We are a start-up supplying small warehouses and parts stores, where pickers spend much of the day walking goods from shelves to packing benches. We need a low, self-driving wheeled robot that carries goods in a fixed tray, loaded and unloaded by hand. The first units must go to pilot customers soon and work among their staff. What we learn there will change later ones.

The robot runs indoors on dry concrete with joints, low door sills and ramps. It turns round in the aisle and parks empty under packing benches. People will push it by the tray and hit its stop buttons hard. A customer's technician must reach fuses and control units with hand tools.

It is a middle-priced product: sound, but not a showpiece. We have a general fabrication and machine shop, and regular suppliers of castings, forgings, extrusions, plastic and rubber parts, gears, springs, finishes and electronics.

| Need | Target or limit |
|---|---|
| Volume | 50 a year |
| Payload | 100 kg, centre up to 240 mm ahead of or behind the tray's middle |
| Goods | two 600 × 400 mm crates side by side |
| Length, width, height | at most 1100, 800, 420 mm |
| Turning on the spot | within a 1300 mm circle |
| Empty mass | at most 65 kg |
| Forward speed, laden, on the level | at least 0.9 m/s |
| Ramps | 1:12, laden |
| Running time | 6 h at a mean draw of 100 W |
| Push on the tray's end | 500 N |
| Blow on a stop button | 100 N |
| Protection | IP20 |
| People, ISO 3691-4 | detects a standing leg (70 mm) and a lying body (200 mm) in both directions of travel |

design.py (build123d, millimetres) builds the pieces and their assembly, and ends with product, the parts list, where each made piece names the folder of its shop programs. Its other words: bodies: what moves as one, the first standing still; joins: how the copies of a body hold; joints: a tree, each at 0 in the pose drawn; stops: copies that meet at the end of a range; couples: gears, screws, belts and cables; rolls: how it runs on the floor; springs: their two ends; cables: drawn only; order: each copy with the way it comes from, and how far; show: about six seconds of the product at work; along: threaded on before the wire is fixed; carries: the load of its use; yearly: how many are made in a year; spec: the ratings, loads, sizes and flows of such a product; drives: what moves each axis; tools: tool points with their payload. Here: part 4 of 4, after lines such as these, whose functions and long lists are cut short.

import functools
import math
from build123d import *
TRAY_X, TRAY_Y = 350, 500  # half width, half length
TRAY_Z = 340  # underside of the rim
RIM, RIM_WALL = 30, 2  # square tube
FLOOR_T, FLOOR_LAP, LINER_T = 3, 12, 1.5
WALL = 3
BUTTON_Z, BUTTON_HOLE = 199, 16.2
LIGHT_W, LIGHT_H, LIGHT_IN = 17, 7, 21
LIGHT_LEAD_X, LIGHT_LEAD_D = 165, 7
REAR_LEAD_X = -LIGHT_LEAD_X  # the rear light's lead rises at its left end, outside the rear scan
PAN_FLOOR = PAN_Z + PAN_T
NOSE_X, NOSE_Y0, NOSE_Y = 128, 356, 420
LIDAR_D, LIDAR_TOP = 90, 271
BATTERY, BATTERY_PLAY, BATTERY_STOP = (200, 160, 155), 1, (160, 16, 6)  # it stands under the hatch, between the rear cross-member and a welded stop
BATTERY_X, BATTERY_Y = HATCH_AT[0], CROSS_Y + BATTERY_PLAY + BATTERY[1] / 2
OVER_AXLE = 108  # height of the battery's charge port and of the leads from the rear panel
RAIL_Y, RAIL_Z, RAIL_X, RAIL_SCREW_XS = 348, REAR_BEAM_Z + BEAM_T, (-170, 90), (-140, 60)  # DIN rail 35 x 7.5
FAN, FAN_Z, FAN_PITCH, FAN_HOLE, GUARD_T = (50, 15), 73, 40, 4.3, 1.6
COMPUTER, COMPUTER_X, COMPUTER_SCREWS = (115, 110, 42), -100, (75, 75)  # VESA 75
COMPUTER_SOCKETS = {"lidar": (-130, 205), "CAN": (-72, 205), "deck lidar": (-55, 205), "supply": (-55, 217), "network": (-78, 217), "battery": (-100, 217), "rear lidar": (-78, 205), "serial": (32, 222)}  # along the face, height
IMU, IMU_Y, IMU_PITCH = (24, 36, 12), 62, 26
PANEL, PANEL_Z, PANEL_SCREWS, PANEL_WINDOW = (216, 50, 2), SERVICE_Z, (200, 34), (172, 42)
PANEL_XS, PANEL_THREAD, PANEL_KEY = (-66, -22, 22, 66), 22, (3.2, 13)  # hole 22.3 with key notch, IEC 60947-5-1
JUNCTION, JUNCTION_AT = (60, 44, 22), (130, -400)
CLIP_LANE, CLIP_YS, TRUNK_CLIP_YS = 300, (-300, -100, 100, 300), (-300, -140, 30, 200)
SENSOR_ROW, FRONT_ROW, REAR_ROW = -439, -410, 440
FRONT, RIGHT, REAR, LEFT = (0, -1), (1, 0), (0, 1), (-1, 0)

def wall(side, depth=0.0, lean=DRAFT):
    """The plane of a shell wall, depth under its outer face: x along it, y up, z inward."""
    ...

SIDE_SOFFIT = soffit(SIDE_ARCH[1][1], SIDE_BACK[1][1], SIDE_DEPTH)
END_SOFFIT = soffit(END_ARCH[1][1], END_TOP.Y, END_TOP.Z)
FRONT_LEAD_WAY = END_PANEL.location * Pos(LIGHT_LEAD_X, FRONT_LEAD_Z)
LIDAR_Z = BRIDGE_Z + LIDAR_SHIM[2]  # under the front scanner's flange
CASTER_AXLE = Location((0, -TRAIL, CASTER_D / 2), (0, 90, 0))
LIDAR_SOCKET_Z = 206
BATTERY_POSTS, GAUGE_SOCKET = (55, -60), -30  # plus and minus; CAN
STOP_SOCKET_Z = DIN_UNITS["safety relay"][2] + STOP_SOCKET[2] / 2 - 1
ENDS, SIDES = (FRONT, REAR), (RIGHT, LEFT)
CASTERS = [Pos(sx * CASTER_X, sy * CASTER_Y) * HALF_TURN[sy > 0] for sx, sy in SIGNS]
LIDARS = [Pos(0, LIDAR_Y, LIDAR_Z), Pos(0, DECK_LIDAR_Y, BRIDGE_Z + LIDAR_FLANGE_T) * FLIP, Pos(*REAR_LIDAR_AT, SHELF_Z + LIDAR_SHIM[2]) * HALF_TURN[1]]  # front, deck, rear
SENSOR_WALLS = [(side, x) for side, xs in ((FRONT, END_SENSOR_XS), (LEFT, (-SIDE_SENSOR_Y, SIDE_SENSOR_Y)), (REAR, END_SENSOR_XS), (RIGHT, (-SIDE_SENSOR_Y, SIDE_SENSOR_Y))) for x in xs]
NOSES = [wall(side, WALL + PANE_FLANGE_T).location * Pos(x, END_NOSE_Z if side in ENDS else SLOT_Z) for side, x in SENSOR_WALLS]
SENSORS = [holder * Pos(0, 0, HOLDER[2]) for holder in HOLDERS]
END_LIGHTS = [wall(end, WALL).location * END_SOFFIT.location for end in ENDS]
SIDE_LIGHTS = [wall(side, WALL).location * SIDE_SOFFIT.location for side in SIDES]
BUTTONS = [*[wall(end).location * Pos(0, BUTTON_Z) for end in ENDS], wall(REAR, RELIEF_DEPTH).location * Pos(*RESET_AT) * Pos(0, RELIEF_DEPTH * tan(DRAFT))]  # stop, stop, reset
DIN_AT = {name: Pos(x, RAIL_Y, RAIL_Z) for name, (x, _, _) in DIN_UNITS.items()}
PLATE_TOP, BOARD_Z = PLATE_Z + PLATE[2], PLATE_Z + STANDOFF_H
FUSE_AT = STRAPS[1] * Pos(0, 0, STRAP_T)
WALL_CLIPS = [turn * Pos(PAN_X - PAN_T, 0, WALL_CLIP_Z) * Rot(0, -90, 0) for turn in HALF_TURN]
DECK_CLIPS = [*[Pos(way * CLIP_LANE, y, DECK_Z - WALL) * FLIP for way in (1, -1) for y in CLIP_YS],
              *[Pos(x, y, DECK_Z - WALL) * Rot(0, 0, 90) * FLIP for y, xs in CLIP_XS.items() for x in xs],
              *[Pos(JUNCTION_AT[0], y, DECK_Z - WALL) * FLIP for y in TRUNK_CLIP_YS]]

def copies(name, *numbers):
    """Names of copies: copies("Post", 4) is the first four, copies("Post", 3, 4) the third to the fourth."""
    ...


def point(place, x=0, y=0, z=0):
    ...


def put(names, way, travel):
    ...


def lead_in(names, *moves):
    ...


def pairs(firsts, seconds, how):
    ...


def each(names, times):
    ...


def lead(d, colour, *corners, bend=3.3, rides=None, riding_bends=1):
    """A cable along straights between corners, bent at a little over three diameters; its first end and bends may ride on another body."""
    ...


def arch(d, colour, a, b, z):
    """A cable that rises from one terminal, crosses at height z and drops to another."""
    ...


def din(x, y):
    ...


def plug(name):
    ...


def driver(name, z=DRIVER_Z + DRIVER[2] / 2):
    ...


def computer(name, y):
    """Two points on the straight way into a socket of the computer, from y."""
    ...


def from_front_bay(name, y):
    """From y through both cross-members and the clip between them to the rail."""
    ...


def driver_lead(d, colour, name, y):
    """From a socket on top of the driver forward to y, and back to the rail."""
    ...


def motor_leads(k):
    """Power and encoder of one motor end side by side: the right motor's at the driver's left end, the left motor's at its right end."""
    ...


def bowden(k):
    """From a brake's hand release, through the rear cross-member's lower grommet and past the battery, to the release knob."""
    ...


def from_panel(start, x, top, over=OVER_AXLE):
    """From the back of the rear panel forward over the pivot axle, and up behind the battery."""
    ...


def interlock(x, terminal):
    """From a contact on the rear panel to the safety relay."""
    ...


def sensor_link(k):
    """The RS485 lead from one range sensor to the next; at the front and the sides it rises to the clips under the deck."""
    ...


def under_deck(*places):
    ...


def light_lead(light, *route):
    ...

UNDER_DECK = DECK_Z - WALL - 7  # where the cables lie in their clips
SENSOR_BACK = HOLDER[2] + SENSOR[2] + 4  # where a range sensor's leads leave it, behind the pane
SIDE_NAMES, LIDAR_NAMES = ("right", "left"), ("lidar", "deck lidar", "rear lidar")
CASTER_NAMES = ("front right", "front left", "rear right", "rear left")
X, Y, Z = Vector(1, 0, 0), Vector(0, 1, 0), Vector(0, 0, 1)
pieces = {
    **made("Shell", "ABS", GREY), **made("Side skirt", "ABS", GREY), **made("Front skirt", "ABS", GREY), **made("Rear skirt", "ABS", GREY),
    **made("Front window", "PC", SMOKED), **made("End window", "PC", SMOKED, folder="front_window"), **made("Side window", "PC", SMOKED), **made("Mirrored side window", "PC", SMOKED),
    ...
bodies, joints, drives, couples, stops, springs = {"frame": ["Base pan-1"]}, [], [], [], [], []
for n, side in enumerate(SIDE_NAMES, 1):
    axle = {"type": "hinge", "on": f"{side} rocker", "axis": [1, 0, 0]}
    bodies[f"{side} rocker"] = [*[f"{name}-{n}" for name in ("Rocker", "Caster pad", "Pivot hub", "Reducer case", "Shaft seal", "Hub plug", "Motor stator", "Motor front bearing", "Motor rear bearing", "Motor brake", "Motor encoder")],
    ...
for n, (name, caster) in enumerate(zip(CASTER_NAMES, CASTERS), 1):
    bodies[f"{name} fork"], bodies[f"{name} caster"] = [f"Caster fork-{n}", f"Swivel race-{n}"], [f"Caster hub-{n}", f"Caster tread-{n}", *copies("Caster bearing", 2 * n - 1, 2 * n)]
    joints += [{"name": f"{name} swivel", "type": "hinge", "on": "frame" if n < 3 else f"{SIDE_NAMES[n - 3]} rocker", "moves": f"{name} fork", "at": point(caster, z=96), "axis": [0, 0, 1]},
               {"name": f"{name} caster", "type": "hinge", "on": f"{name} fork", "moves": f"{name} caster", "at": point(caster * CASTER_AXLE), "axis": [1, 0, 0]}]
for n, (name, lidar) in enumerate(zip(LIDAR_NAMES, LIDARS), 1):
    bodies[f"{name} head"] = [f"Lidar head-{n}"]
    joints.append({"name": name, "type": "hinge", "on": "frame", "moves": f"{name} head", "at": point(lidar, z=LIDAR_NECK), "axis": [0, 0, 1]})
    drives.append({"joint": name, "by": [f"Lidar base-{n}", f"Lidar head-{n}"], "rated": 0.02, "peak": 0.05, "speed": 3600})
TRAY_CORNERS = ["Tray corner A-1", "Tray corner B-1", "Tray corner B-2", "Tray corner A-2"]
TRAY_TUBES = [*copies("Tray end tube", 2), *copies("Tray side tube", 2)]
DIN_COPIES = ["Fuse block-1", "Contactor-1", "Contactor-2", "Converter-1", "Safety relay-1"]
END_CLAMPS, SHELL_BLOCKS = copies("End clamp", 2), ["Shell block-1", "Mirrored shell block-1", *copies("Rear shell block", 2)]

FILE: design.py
FRAME_CLIPS = copies("Cable clip", len(DECK_CLIPS) + 1, len(DECK_CLIPS) + len(WALL_CLIPS))
WINDOWS = {FRONT: ["Front window-1"], REAR: ["End window-1"], RIGHT: ["Side window-1", "Mirrored side window-1"], LEFT: ["Mirrored side window-2", "Side window-2"]}
SENSOR_PANES = [WINDOWS[side][(x * side[0] < 0) if side in SIDES else 0] for side, x in SENSOR_WALLS]
joins = [
    # TIG welds of the frame, rockers and tray; thick plates and the tray's solid corners are warmed to 120 C first, and the tray's seams are ground flush
    *pairs([*copies("Cross-member", 2), *copies("Gusset", 2), *copies("Axle boss", 2), "Caster beam-1", "Rear beam-1", "Battery stop-1", *copies("Stop bar", 2)], "Base pan-1", "weld"),
    *pairs([*copies("Gusset", 2), "Beam rib-1", *copies("Beam brace", 2)], "Caster beam-1", "weld"),
    *pairs(copies("Beam brace", 2), "Beam rib-1", "weld"), ["Rear rib-1", "Rear beam-1", "weld"], ["Lidar shelf-1", "Rear rib-1", "weld"],
    *pairs(copies("Caster pad", 2), copies("Rocker", 2), "weld"),
    *pairs(TRAY_CORNERS * 2, each(TRAY_TUBES[:2], 2) + TRAY_TUBES[2:] * 2, "weld"),
    *pairs(TRAY_TUBES + copies("Tray rib", 3), "Tray floor-1", "weld"),
    # the nuts and standoffs are clinched into the sheet, and the knurled inserts are melted into their blocks
    *pairs(copies("Clamp nut", 4) + copies("Panel clinch nut", 4), "Base pan-1", "press"),
    *pairs(copies("Caster nut", 8), "Caster beam-1", "press"), *pairs(copies("Hatch nut", 6), "Hatch frame-1", "press"),
    *pairs(copies("Damper nut", 4), each(copies("Cross-member", 2), 2), "press"),
    *pairs(copies("Bridge nut", 4) + copies("Lidar nut", 8), "Lidar bridge-1", "press"),
    *pairs(copies("Standoff", 4), "Electronics plate-1", "press"),
    *pairs(copies("Insert", 8), each(SHELL_BLOCKS, 2), "press"),
    # pressed bushes and pins; squeezed plugs of rubber
    *pairs(copies("Bush", 4), each(copies("Pivot hub", 2), 2), "press"),
    *pairs(copies("Seat pin", 2), copies("Rocker", 2), "press"),
    *pairs(copies("Hub plug", 2), copies("Reducer case", 2), "press"),
    # clamping hubs, clips and treads
    *pairs(copies("Reducer input", 2), copies("Motor rotor", 2), "clamp"),
    *pairs(copies("Edge trim", 2), "Base pan-1", "clamp"),
    *pairs(DIN_COPIES + END_CLAMPS, "DIN rail-1", "snap"),
    *pairs(copies("Tyre", 2), copies("Wheel hub", 2), "overmould"),
    # two-part polyurethane adhesive on the shell's fittings; adhesive tape under the junction, clips, lights, pads and liner
    *pairs([*copies("Side skirt", 2), "Front skirt-1", "Rear skirt-1", *[pane for panes in WINDOWS.values() for pane in panes], "Lidar cup-1", "Hatch frame-1", *SHELL_BLOCKS, "Shell junction-1", *copies("Cable clip", len(DECK_CLIPS))], "Shell-1", "glue"),
    *pairs(copies("Sensor holder", 12), SENSOR_PANES, "glue"), *pairs(FRAME_CLIPS, "Base pan-1", "glue"),
    *pairs(copies("End light", 2) + copies("Side light", 2), ["Front skirt-1", "Rear skirt-1", *copies("Side skirt", 2)], "glue"),
    *pairs(copies("Battery pad", 4), each(copies("Battery clamp", 2), 2), "glue"),
    ["Tray liner-1", "Tray floor-1", "glue"],
]


def caster_step(n):
    return put([*[f"Caster {part}-{n}" for part in ("plate", "fork", "hub", "tread")], f"Swivel race-{n}", *copies("Caster bearing", 2 * n - 1, 2 * n)], -Z, 20)


def drive_steps(n):
    """One rocker is built on the bench with its drive and caster, slid on to the axle and given its spring and its wheel."""
    out, two, four = X * (1, -1)[n - 1], (2 * n - 1, 2 * n), (4 * n - 3, 4 * n)
    bench = [
        {"put": [f"Rocker-{n}"]}, put(f"Caster pad-{n}", out, 10),
        {"group": f"pivot {n}", "steps": [{"put": [f"Pivot hub-{n}"]}, put(f"Bush-{two[0]}", -out, 25), put(f"Bush-{two[1]}", out, 25)]},
        put(f"@pivot {n}", out, 25), put(copies("Pivot hub screw", *four), out, 80),
        put([f"Buffer-{n + 2}", f"Seat pin-{n}"], Z, 15), caster_step(n + 2), put(copies("Caster screw", 4 * n + 5, 4 * n + 8), -Z, 25),
        put([*[f"Reducer {part}-{n}" for part in ("case", "output", "input")], *copies("Output bearing", *two), f"Shaft seal-{n}"], out, 95), put(copies("Reducer screw", 6 * n - 5, 6 * n), out, 25),
        put([f"Motor {part}-{n}" for part in ("stator", "rotor", "front bearing", "rear bearing", "brake", "encoder")], -out, 35), put(copies("Motor screw", *four), -out, 110),
        put(f"Hub screw-{n}", Y * (1, -1)[n - 1], 80), put(f"Hub plug-{n}", Y * (1, -1)[n - 1], 10)]
    spring = [{"put": [f"Spring seat-{two[0]}"]}, put(f"Traction spring-{n}", Z, 15), put(f"Spring seat-{two[1]}", Z, 15)]
    return [{"group": f"drive {n}", "steps": bench}, put(f"@drive {n}", out, 260), put(f"Axle washer-{n}", out, 10), put(f"Axle screw-{n}", out, 25),
            {"group": f"spring {n}", "steps": spring}, lead_in(f"@spring {n}", Z * 10, out * 40), put(f"Spring screw-{n}", Z, 75),
            {"group": f"wheel {n}", "steps": [{"put": [f"Wheel hub-{n}"]}, {"put": [f"Tyre-{n}"], "in_place": "poured"}]}, put(f"Dowel-{n}", out, 20), put(f"@wheel {n}", out, 40),
            put(copies("Wheel screw", *four), out, 45)]


def wall_steps(side, skirt, light):
    """What is bonded into one wall of the shell: the panes go into their slots, and each sensor's nose into its pane."""
    inward, soffit_plane = wall(side).z_dir, SIDE_SOFFIT if side in SIDES else END_SOFFIT
    down = Plane(wall(side).location * soffit_plane.location).z_dir
    steps = [lead_in(WINDOWS[side], inward * 60, -Z * 200), put(skirt, inward, 50), put(light, down, 15)]
    for n in [n for n, (on, _) in enumerate(SENSOR_WALLS, 1) if on == side]:
        bench = [{"put": [f"Sensor holder-{n}"]}, put(f"Range sensor-{n}", inward, 15), put(copies("Sensor screw", 2 * n - 1, 2 * n), inward, 10)]
        steps += [{"group": f"sensor {n}", "steps": bench}, lead_in(f"@sensor {n}", inward * 60, -Z * 200)]
    return steps


order = [
    {"put": ["Base pan-1"]}, put(copies("Clamp nut", 4), -Z, 10), put(copies("Panel clinch nut", 4), -Y, 10),
    lead_in("Axle boss-1", -X * 15, Z * 230), lead_in("Axle boss-2", X * 15, Z * 230), put("Stop bar-1", X, 10), put("Stop bar-2", -X, 10),
    *[step for n in (1, 2) for step in ({"group": f"cross-member {n}", "steps": [{"put": [f"Cross-member-{n}"]}, put(copies("Damper nut", 2 * n - 1, 2 * n), -Z, 10)]}, put(f"@cross-member {n}", Z, 235))],
    put("Battery stop-1", Z, 235), put(copies("Gusset", 2), Z, 75),
    {"group": "front beam", "steps": [{"put": ["Caster beam-1"]}, put(copies("Caster nut", 8), Z, 10), put("Beam rib-1", Z, 10), put(copies("Beam brace", 2), Z, 40)]}, put("@front beam", Z, 170),
    {"group": "rear beam", "steps": [{"put": ["Rear beam-1"]}, put("Rear rib-1", Z, 10)]}, put("@rear beam", Z, 125), put("Lidar shelf-1", Z, 50),
    lead_in(copies("Grommet", 4), -Y * 10, Z * 200), lead_in(copies("Grommet", 5, 7), Y * 10, Z * 200),
    lead_in(FRAME_CLIPS[0], -X * 10, Z * 120), lead_in(FRAME_CLIPS[1], X * 10, Z * 120),
    caster_step(1), caster_step(2), put(copies("Caster screw", 8), -Z, 25),
    put("Pivot axle-1", X, 470), put(copies("Axle set screw", 2), Z, 200), put(copies("Buffer", 2), -Z, 15),
    lead_in("Motor driver-1", -Y * 5, Z * 220), lead_in(copies("Driver screw", 4), Y * 60, Z * 220), *drive_steps(1), *drive_steps(2),
    put("DIN rail-1", Z, 235), put(copies("Rail screw", 2), Z, 15), put(DIN_COPIES, Z, 235), put(END_CLAMPS, Z, 235),
    lead_in("Fan-1", Y * 90, Z * 230), put(copies("Fan screw", 4), -Y, 30), lead_in("Fan guard-1", Y * 75, Z * 230), lead_in(copies("Fan nut", 4), Y * 75, Z * 230),
    {"group": "rear panel", "steps": [{"put": ["Rear panel-1"]}, put("Main switch-1", -Y, 25), put(["Charge socket-1", "Network socket-1", "Brake release knob-1"], Y, 35),
                                      put("Panel nut-1", Y, 20), put(copies("Panel nut", 2, 4), -Y, 35)]},
    put("@rear panel", Y, 60), put(copies("Panel screw", 4), Y, 20),
    put("Battery-1", Z, 235),
    *[step for n in (1, 2) for step in ({"group": f"clamp {n}", "steps": [{"put": [f"Battery clamp-{n}"]}, put(copies("Battery pad", 2 * n - 1, 2 * n), -Z, 160)]}, put(f"@clamp {n}", Z, 235))],
    put(copies("Clamp screw", 4), Z, 15), put("Main fuse-1", Z, 80), put(copies("Fuse screw", 2), Z, 30), put(copies("Damper", 4), Z, 15),
    {"group": "electronics", "steps": [{"put": ["Electronics plate-1"]}, put(copies("Standoff", 4), -Z, 15), put(["Computer-1", "Antenna-1"], Z, 10), put("Inertial sensor-1", Z, 10),
                                       put(copies("Unit screw", 6), -Z, 15), put("Input board-1", Z, 10), put(copies("Board screw", 4), Z, 15)]},
    put("@electronics", Z, 80), put(copies("Damper screw", 4), Z, 15),
    {"group": "lidar", "steps": [{"put": ["Lidar bridge-1"]}, put(copies("Bridge nut", 2), -X, 10), put(copies("Bridge nut", 3, 4), X, 10), put(copies("Lidar nut", 8), -Z, 10), put(copies("Lidar shim", 4), Z, 10),
                                 *[put([f"Lidar base-{n}", f"Lidar head-{n}"], Z, 95) for n in (1, 2)], put(copies("Lidar screw", 8), Z, 50)]},
    put("@lidar", Z, 120), put(copies("Bridge screw", 2), X, 15), put(copies("Bridge screw", 3, 4), -X, 15), put(copies("Edge trim", 2), Z, 15),
    put(copies("Lidar shim", 5, 8), Z, 50), put(["Lidar base-3", "Lidar head-3"], Z, 120), put(copies("Lidar screw", 9, 12), Z, 50),
    {"group": "shell", "steps": [
        {"put": ["Shell-1"]}, put("Lidar cup-1", -Z, 25),
        {"group": "hatch frame", "steps": [{"put": ["Hatch frame-1"]}, put(copies("Hatch nut", 6), -Z, 10)]}, put("@hatch frame", -Z, 245),
        put(["Shell junction-1", *copies("Cable clip", len(DECK_CLIPS))], -Z, 245),
        *wall_steps(FRONT, "Front skirt-1", "End light-1"), *wall_steps(LEFT, "Side skirt-2", "Side light-2"),
        *wall_steps(REAR, "Rear skirt-1", "End light-2"), *wall_steps(RIGHT, "Side skirt-1", "Side light-1"),
        *[step for n, (button, end) in enumerate(zip(("Stop button-1", "Stop button-2", "Reset button-1"), (FRONT, REAR, REAR)), 1)
          for step in (put(button, -wall(end).z_dir, 65), lead_in(f"Button nut-{n}", wall(end).z_dir * 60, -Z * 240))],
        lead_in(SHELL_BLOCKS[::2], -X * 5, -Z * 210), lead_in(SHELL_BLOCKS[1::2], X * 5, -Z * 210), put(copies("Insert", 8), -Z, 12)]},
    # once the shell is screwed down, its two keyed plugs go into the input board and the top of the safety relay, through the hatch
    put("@shell", Z, 250), put(copies("Shell screw", 8), -Z, 20), put("Hatch lid-1", Z, 10), put(copies("Hatch screw", 6), Z, 15),
    put(copies("Corner tower", 2) + copies("Rear tower", 2), Z, 180),
    {"group": "tray", "steps": [{"put": ["Tray floor-1"]}, put(copies("Tray rib", 3), -Z, 10), put(TRAY_TUBES, Z, 10), put(TRAY_CORNERS, Z, 35), put("Tray liner-1", Z, 35),
                                put(copies("Post", 4), -Z, 35), put(copies("Head screw", 8), -Z, 25)]},
    put("@tray", Z, 80), put(copies("Tower washer", 2), -Z, 100), *[lead_in(f"Tower washer-{n}", -Z * 5, X * 10 * way - Y * 6, -Z * 140) for n, way in ((3, 1), (4, -1))],
    put(copies("Tower bolt", 2) + copies("Rear tower bolt", 2), -Z, 205),
]

BATTERY_TOP, BATTERY_REAR = PAN_FLOOR + BATTERY[2] + 8, BATTERY_Y + BATTERY[1] / 2
PLUS_POST, MINUS_POST, GAUGE_X = (BATTERY_X + x for x in (*BATTERY_POSTS, GAUGE_SOCKET))
FUSE_IN, FUSE_OUT = (point(FUSE_AT, x, 0, 24) for x in (22, -22))
SWITCH_BACK, SOCKET_BACK, BEHIND_BATTERY = NOSE_Y - 36, NOSE_Y + PANEL[2] - 30, BATTERY_REAR + 10
BOX_LEFT, BOX_RIGHT, BOX_REAR = JUNCTION_AT[0] - JUNCTION[0] / 2, JUNCTION_AT[0] + JUNCTION[0] / 2, JUNCTION_AT[1] + JUNCTION[1] / 2
(FRONT_SAFETY, FRONT_DATA), (DECK_SAFETY, DECK_DATA), (REAR_SAFETY, REAR_DATA) = ([point(lidar, x, LIDAR_D / 2 - 6, LIDAR_SOCKET_Z - LIDAR_Z) for x in (8, -8)] for lidar in LIDARS)
RESET_BACK, STOP_PLUG = point(BUTTONS[2], z=30), point(DIN_AT["safety relay"], z=STOP_SOCKET_Z)
REAR_LAMP, (RIGHT_LAMP, LEFT_LAMP) = point(END_LIGHTS[1], REAR_LEAD_X), (point(light, LIGHT_LEAD_X) for light in SIDE_LIGHTS)
FRONT_LAMP, BEHIND_SKIRT = point(END_LIGHTS[0], LIGHT_LEAD_X, LIGHT_W / 2, LIGHT_H - 3), point(wall(FRONT, WALL).location * FRONT_LEAD_WAY, 0, -5, 24)
FIRST_SENSOR = point(NOSES[0], -3, 0, SENSOR_BACK)
DECK_LEAD_Y, REAR_LEAD_Y, ROW_END_X = DECK_SAFETY[1] - 21, REAR_SAFETY[1] - 21, 245  # where the leads turn

# Rails: battery 25.6 V, 40 A through the main fuse and the main switch to the fuse block (6 mm2, red and black).
#   Drive rail 25.6 V, 30 A fuse: both contactors in series, then the motor driver (2 x 10.5 A rated), whose inrush limiter
#   charges its capacitors. It limits each motor to 24 A for two seconds, which is the reducers' 40 N m.
#   Driver logic 25.6 V, 3 A fuse, ahead of the contactors: the encoders go on counting through a stop.
#   12 V, 5 A from the converter (5 A fuse): computer 2.1 A.
#   24 V, 3 A fuse: input board; it switches the four lights (0.7 A) and the fan (0.1 A), and makes 5 V, 1 A for itself,
#   the twelve range sensors (RS485, chained from the shell junction) and the inertial sensor (I2C).
#   24 V, 3 A fuse, ahead of the contactors: safety relay, and through it the three lidars (0.75 A), both contactor coils (0.4 A)
#   and both brakes (0.6 A).
# Stop circuit. The safety relay reads, in two channels, both stop buttons, the OSSDs of the three lidars, and both safety encoders, which
#   the driver passes on. It also reads the charge socket's pilot contact, the release knob's contact and the contactors' mirror contacts.
#   From the wheels' speeds it selects the lidars' protective fields, measured from the tray's rim:
#     forward up to 0.1, 0.3, 0.6 and 1.05 m/s: 0.1, 0.35, 0.7 and 1.7 m ahead (front lidar);
#     backward up to 0.1 and 0.3 m/s: 0.1 and 0.35 m behind (rear and deck lidar), and none ahead;
#     beside each flank 0.1 m, in a curve 0.25 m; turning on the spot, a circle 1.4 m across (all three); standing, none.
#   It trips over 0.3 m/s backward, and when the wheels differ by over 0.25 m/s, so no corner swings out faster than 0.3 m/s.
#   The fields hold the worst stop, with 0.3 s to respond: 100 kg at the tray's front end, down a 1:12 ramp at a friction of 0.5,
#   takes 1.56 m from full speed. On the level it takes 0.8 m. A longer warning field has the computer slow down first.
#   A trip is a stop of category 1 (SS1): the relay opens the driver's quick-stop input, and the motors brake at 1.2 m/s2 with at most
#   10 N m a wheel, so the tyres go on rolling. At standstill, or at once if the speed does not fall, it opens the two contacts in
#   series that feed the brakes, both STO inputs and both contactors. So the brakes only hold, unless the power or the driver fails.
#   They have no lead to the drive rail, so the rolling motors cannot hold them open; the driver only asks the relay to lift them.
#   Two seconds after a protective stop the relay closes again, and the robot may leave in any direction whose field is clear.
#   After a stop button, charging or a hand release, it closes only on the reset button. Its status contact goes to the input board.
#   The release knob opens both brakes by Bowden cables, with no power, and stays out until it is twisted back.
# Each motor (drag-chain cable 4 x 1.5 mm2, 8 across) and encoder has its own lead and its own socket on the driver, each brake
# (2 x 0.5 mm2) a lead to the safety relay. The computer has CAN to the driver and the battery's gauge, serial to the input board,
# and Ethernet to the three lidars and the rear panel.
cables = [
    # battery, main fuse, main switch and charge socket
    arch(6, "red", (PLUS_POST, BATTERY_Y, BATTERY_TOP), FUSE_IN, 246),
    lead(6, "red", *from_panel((-58, SWITCH_BACK, PANEL_Z), FUSE_OUT[0], 246), (*FUSE_OUT[:2], 246), FUSE_OUT),
    lead(6, "red", *from_panel((-74, SWITCH_BACK, PANEL_Z), -74, 226), (-107, RAIL_Y - 37, 226), din(-107, -37)),
    arch(6, "black", (MINUS_POST, BATTERY_Y, BATTERY_TOP), din(-117, -37), 228),
    lead(7, "black", (PANEL_XS[1], SOCKET_BACK, PANEL_Z), (PANEL_XS[1], 365, PANEL_Z), (PANEL_XS[1], 325, OVER_AXLE), (PANEL_XS[1], BATTERY_REAR + 5, OVER_AXLE)),
    # drive rail
    arch(6, "red", din(-125, -27), din(-82, -27), 226), arch(6, "red", din(-86, 27), din(-42, 27), 226),
    driver_lead(6, "red", "plus", -188), driver_lead(6, "black", "minus", -180),

    *motor_leads(0), *motor_leads(1), bowden(0), bowden(1),
    # stop circuit: supply, contactor coils with their mirror contacts, status, quick stop with STO, wheel speeds, lidars, interlocks, stop and reset buttons
    arch(4, "grey", din(-145, 37), din(32, 37), 246), arch(4, "yellow", din(16, 37), din(-34, 37), 222), arch(4, "yellow", din(24, 37), din(-72, 37), 234),
    lead(3, "yellow", din(34, -27), (34, RAIL_Y - 27, 246), (75, 270, 246), (75, 60, 246), (*plug("safety")[:2], 246), plug("safety")),
    driver_lead(5, "yellow", "safety", -180), driver_lead(5, "green", "speed", -188),
    lead(6, "yellow", FRONT_SAFETY, (FRONT_SAFETY[0], -238, LIDAR_SOCKET_Z), *from_front_bay("lidar", -238)),
    lead(6, "yellow", DECK_SAFETY, *[(x, DECK_LEAD_Y, DECK_SAFETY[2]) for x in (DECK_SAFETY[0], 90)], *[(90, y, 192) for y in (DECK_LEAD_Y, -152)], *from_front_bay("deck lidar", -152)),
    lead(6, "yellow", REAR_SAFETY, *[(x, REAR_LEAD_Y, REAR_SAFETY[2]) for x in (REAR_SAFETY[0], 83)], (83, RAIL_Y + 29, REAR_SAFETY[2]), *[(x, RAIL_Y + 29, 246) for x in (83, 42)], din(42, 29)),
    interlock(PANEL_XS[1], din(13, -37)), interlock(PANEL_XS[3], din(28, -37)),
    lead(6, "yellow", *under_deck((JUNCTION_AT[0] + 5, BOX_REAR), (JUNCTION_AT[0] + 5, 290)), (80, *STOP_PLUG[1:]), STOP_PLUG),
    lead(4, "yellow", RESET_BACK, (RESET_BACK[0], 412, RESET_BACK[2]),
         *[(x, y, UNDER_DECK - 5) for x, y in ((-80, 412), (-40, REAR_ROW), (ROW_END_X, REAR_ROW), (CLIP_LANE - 6, 390), (CLIP_LANE - 6, -392), (BOX_RIGHT, -392))]),
    lead(5, "yellow", point(BUTTONS[0], z=36), (0, FRONT_ROW, BUTTON_Z - 1.4), (0, FRONT_ROW, 256), (BOX_LEFT, FRONT_ROW, 256)),
    lead(5, "yellow", point(BUTTONS[1], z=36), (0, REAR_ROW - 6.5, BUTTON_Z - 1), *under_deck((0, REAR_ROW - 6.5), (ROW_END_X, REAR_ROW - 6.5), (CLIP_LANE - 6, 390), (CLIP_LANE - 6, -400), (BOX_RIGHT, -400)), bend=3),
    # logic supply and data
    arch(4, "grey", din(-112, 27), din(-9, 27), 240), driver_lead(4, "grey", "logic", -196),
    lead(4, "grey", din(-132, -37), (-132, RAIL_Y - 37, 244), (-132, 110, 244), (-34, 110, 244), (*plug("supply")[:2], 244), plug("supply")),
    lead(4, "grey", din(-9, -37), (-9, RAIL_Y - 37, 234), (56, 270, 234), (56, 115, 217), *computer("supply", 115)),
    lead(5, "blue", FRONT_DATA, (FRONT_DATA[0], -238, LIDAR_SOCKET_Z), *computer("lidar", -238)),
    lead(5, "blue", DECK_DATA, *[(x, DECK_LEAD_Y, DECK_DATA[2]) for x in (DECK_DATA[0], -90)], (-90, *computer("deck lidar", DECK_LEAD_Y)[0][1:]), *computer("deck lidar", DECK_LEAD_Y)),
    lead(5, "blue", REAR_DATA, (REAR_DATA[0], REAR_LEAD_Y, REAR_DATA[2]), (125, REAR_LEAD_Y, 175), (125, *computer("rear lidar", 100)[0][1:]), *computer("rear lidar", 100)),
    lead(5, "blue", *from_panel((PANEL_XS[2], SOCKET_BACK, PANEL_Z), 42, 212), (42, 125, 212), *computer("network", 125)),
    lead(3, "purple", (GAUGE_X, BATTERY_Y, BATTERY_TOP), (GAUGE_X, BATTERY_Y, 217), *computer("battery", 140)),
    lead(4, "purple", driver("CAN"), *computer("CAN", driver("CAN")[1])),
    lead(3, "grey", plug("computer"), (plug("computer")[0], *COMPUTER_SOCKETS["serial"]), (COMPUTER_X + COMPUTER[0] / 2, *COMPUTER_SOCKETS["serial"])),
    arch(3, "grey", (0, IMU_Y, PLATE_TOP + IMU[2]), plug("imu"), 232),
    lead(3, "black", (FAN[0] / 2, 10 - NOSE_Y, FAN_Z), (112, 10 - NOSE_Y, FAN_Z), (112, -212, FAN_Z), (112, -212, 200), (112, -55, 200), (112, -55, 232), (30, -55, 232), (*plug("fan")[:2], 232), plug("fan")),
    # shell: trunk, lights and range sensors. The front light's lead stays under the scan until it is outside the field.
    lead(6, "grey", *under_deck((JUNCTION_AT[0] - 5, BOX_REAR), (JUNCTION_AT[0] - 5, -70), plug("shell")[:2]), plug("shell")),
    lead(4, "white", FRONT_LAMP, BEHIND_SKIRT, (-230, FRONT_ROW - 6, BEHIND_SKIRT[2]), *under_deck((-230, FRONT_ROW - 6), (BOX_LEFT, FRONT_ROW - 6))),
    lead(4, "white", REAR_LAMP, (*REAR_LAMP[:2], 192), (REAR_LAMP[0], REAR_ROW + 4, 210), *under_deck((REAR_LAMP[0], REAR_ROW + 4), (ROW_END_X, REAR_ROW + 4), (CLIP_LANE, 394), (CLIP_LANE, -406), (BOX_RIGHT, -406))),
    light_lead(SIDE_LIGHTS[0], *under_deck(RIGHT_LAMP[:2], (CLIP_LANE + 6, RIGHT_LAMP[1] - 40), (CLIP_LANE + 6, -412), (BOX_RIGHT, -412))),
    light_lead(SIDE_LIGHTS[1], *under_deck(LEFT_LAMP[:2], (-CLIP_LANE - 6, LEFT_LAMP[1] - 40), (-CLIP_LANE - 6, FRONT_ROW + 4), (BOX_LEFT, FRONT_ROW + 4))),
    lead(3, "grey", (BOX_RIGHT, -413, 256), (FIRST_SENSOR[0], -413, 256), (FIRST_SENSOR[0], -413, FIRST_SENSOR[2] - 1), FIRST_SENSOR),
    *[sensor_link(k) for k in range(len(SENSORS) - 1)],
]

SWIVELS = [f"{name} swivel" for name in CASTER_NAMES]
product = {
    "name": "Warehouse mobile robot with tray",
    "yearly": 50,
    "pieces": pieces, "bodies": bodies, "joins": joins, "joints": joints, "drives": drives, "couples": couples,
    "stops": stops, "springs": springs, "cables": cables, "order": order,
    "rolls": {"along": [0, -1, 0], "wheels": [["right wheel", "Tyre-1"], ["left wheel", "Tyre-2"], *[[f"{name} caster", f"Caster tread-{n}"] for n, name in enumerate(CASTER_NAMES, 1)]]},
    "tools": [{"on": "Tray liner-1", "at": [0, 0, TRAY_Z + LINER_T], "payload_kg": 100}],
    "carries": [{"on": ["Tray liner-1"], "newtons": 981}],
    "show": [
        {"light": True, "move": dict.fromkeys(LIDAR_NAMES, 360), "seconds": 0.5},
        {"move": {"roll": 120, **dict.fromkeys(SWIVELS[:2], 180), **dict.fromkeys(LIDAR_NAMES, 1080)}, "seconds": 0.9},
        {"move": {"roll": 750, **dict.fromkeys(LIDAR_NAMES, 2160)}, "seconds": 1.3, "steady": True},
        {"move": {"roll": 850, **dict.fromkeys(LIDAR_NAMES, 2520)}, "seconds": 0.5},
        {"move": {"roll": 730, **dict.fromkeys(SWIVELS[:2], 360), **dict.fromkeys(SWIVELS[2:], 180), **dict.fromkeys(LIDAR_NAMES, 3240)}, "seconds": 1},
        {"move": {"roll": 330, **dict.fromkeys(LIDAR_NAMES, 4680)}, "seconds": 2},
    ],
    "spec": {"size": [2 * TRAY_X, 2 * TRAY_Y, TRAY_Z + RIM], "grams": 50000, "volts": 25.6, "watts": 100, "run_hours": 6, "ip": 20,
             # the reducers' peak torque, a hand that pushes the robot by its tray, a blow on the stop button, and a sill met by a front and a rear caster
             "loads": [{"joint": "right wheel", "newton_metres": 40}, {"on": "Tray end tube-1", "newtons": 500, "way": [0, 1, 0], "at": [0, -TRAY_Y, TRAY_Z + RIM / 2]},
                       {"on": "Stop button-1", "newtons": 100, "way": [0, 1, 0], "at": point(BUTTONS[0], z=-8)},
                       *[{"on": f"Caster fork-{n}", "newtons": 1400, "way": [0, 0.7, 0.7], "at": point(CASTERS[n - 1] * CASTER_AXLE)} for n in (1, 3)]]},
}
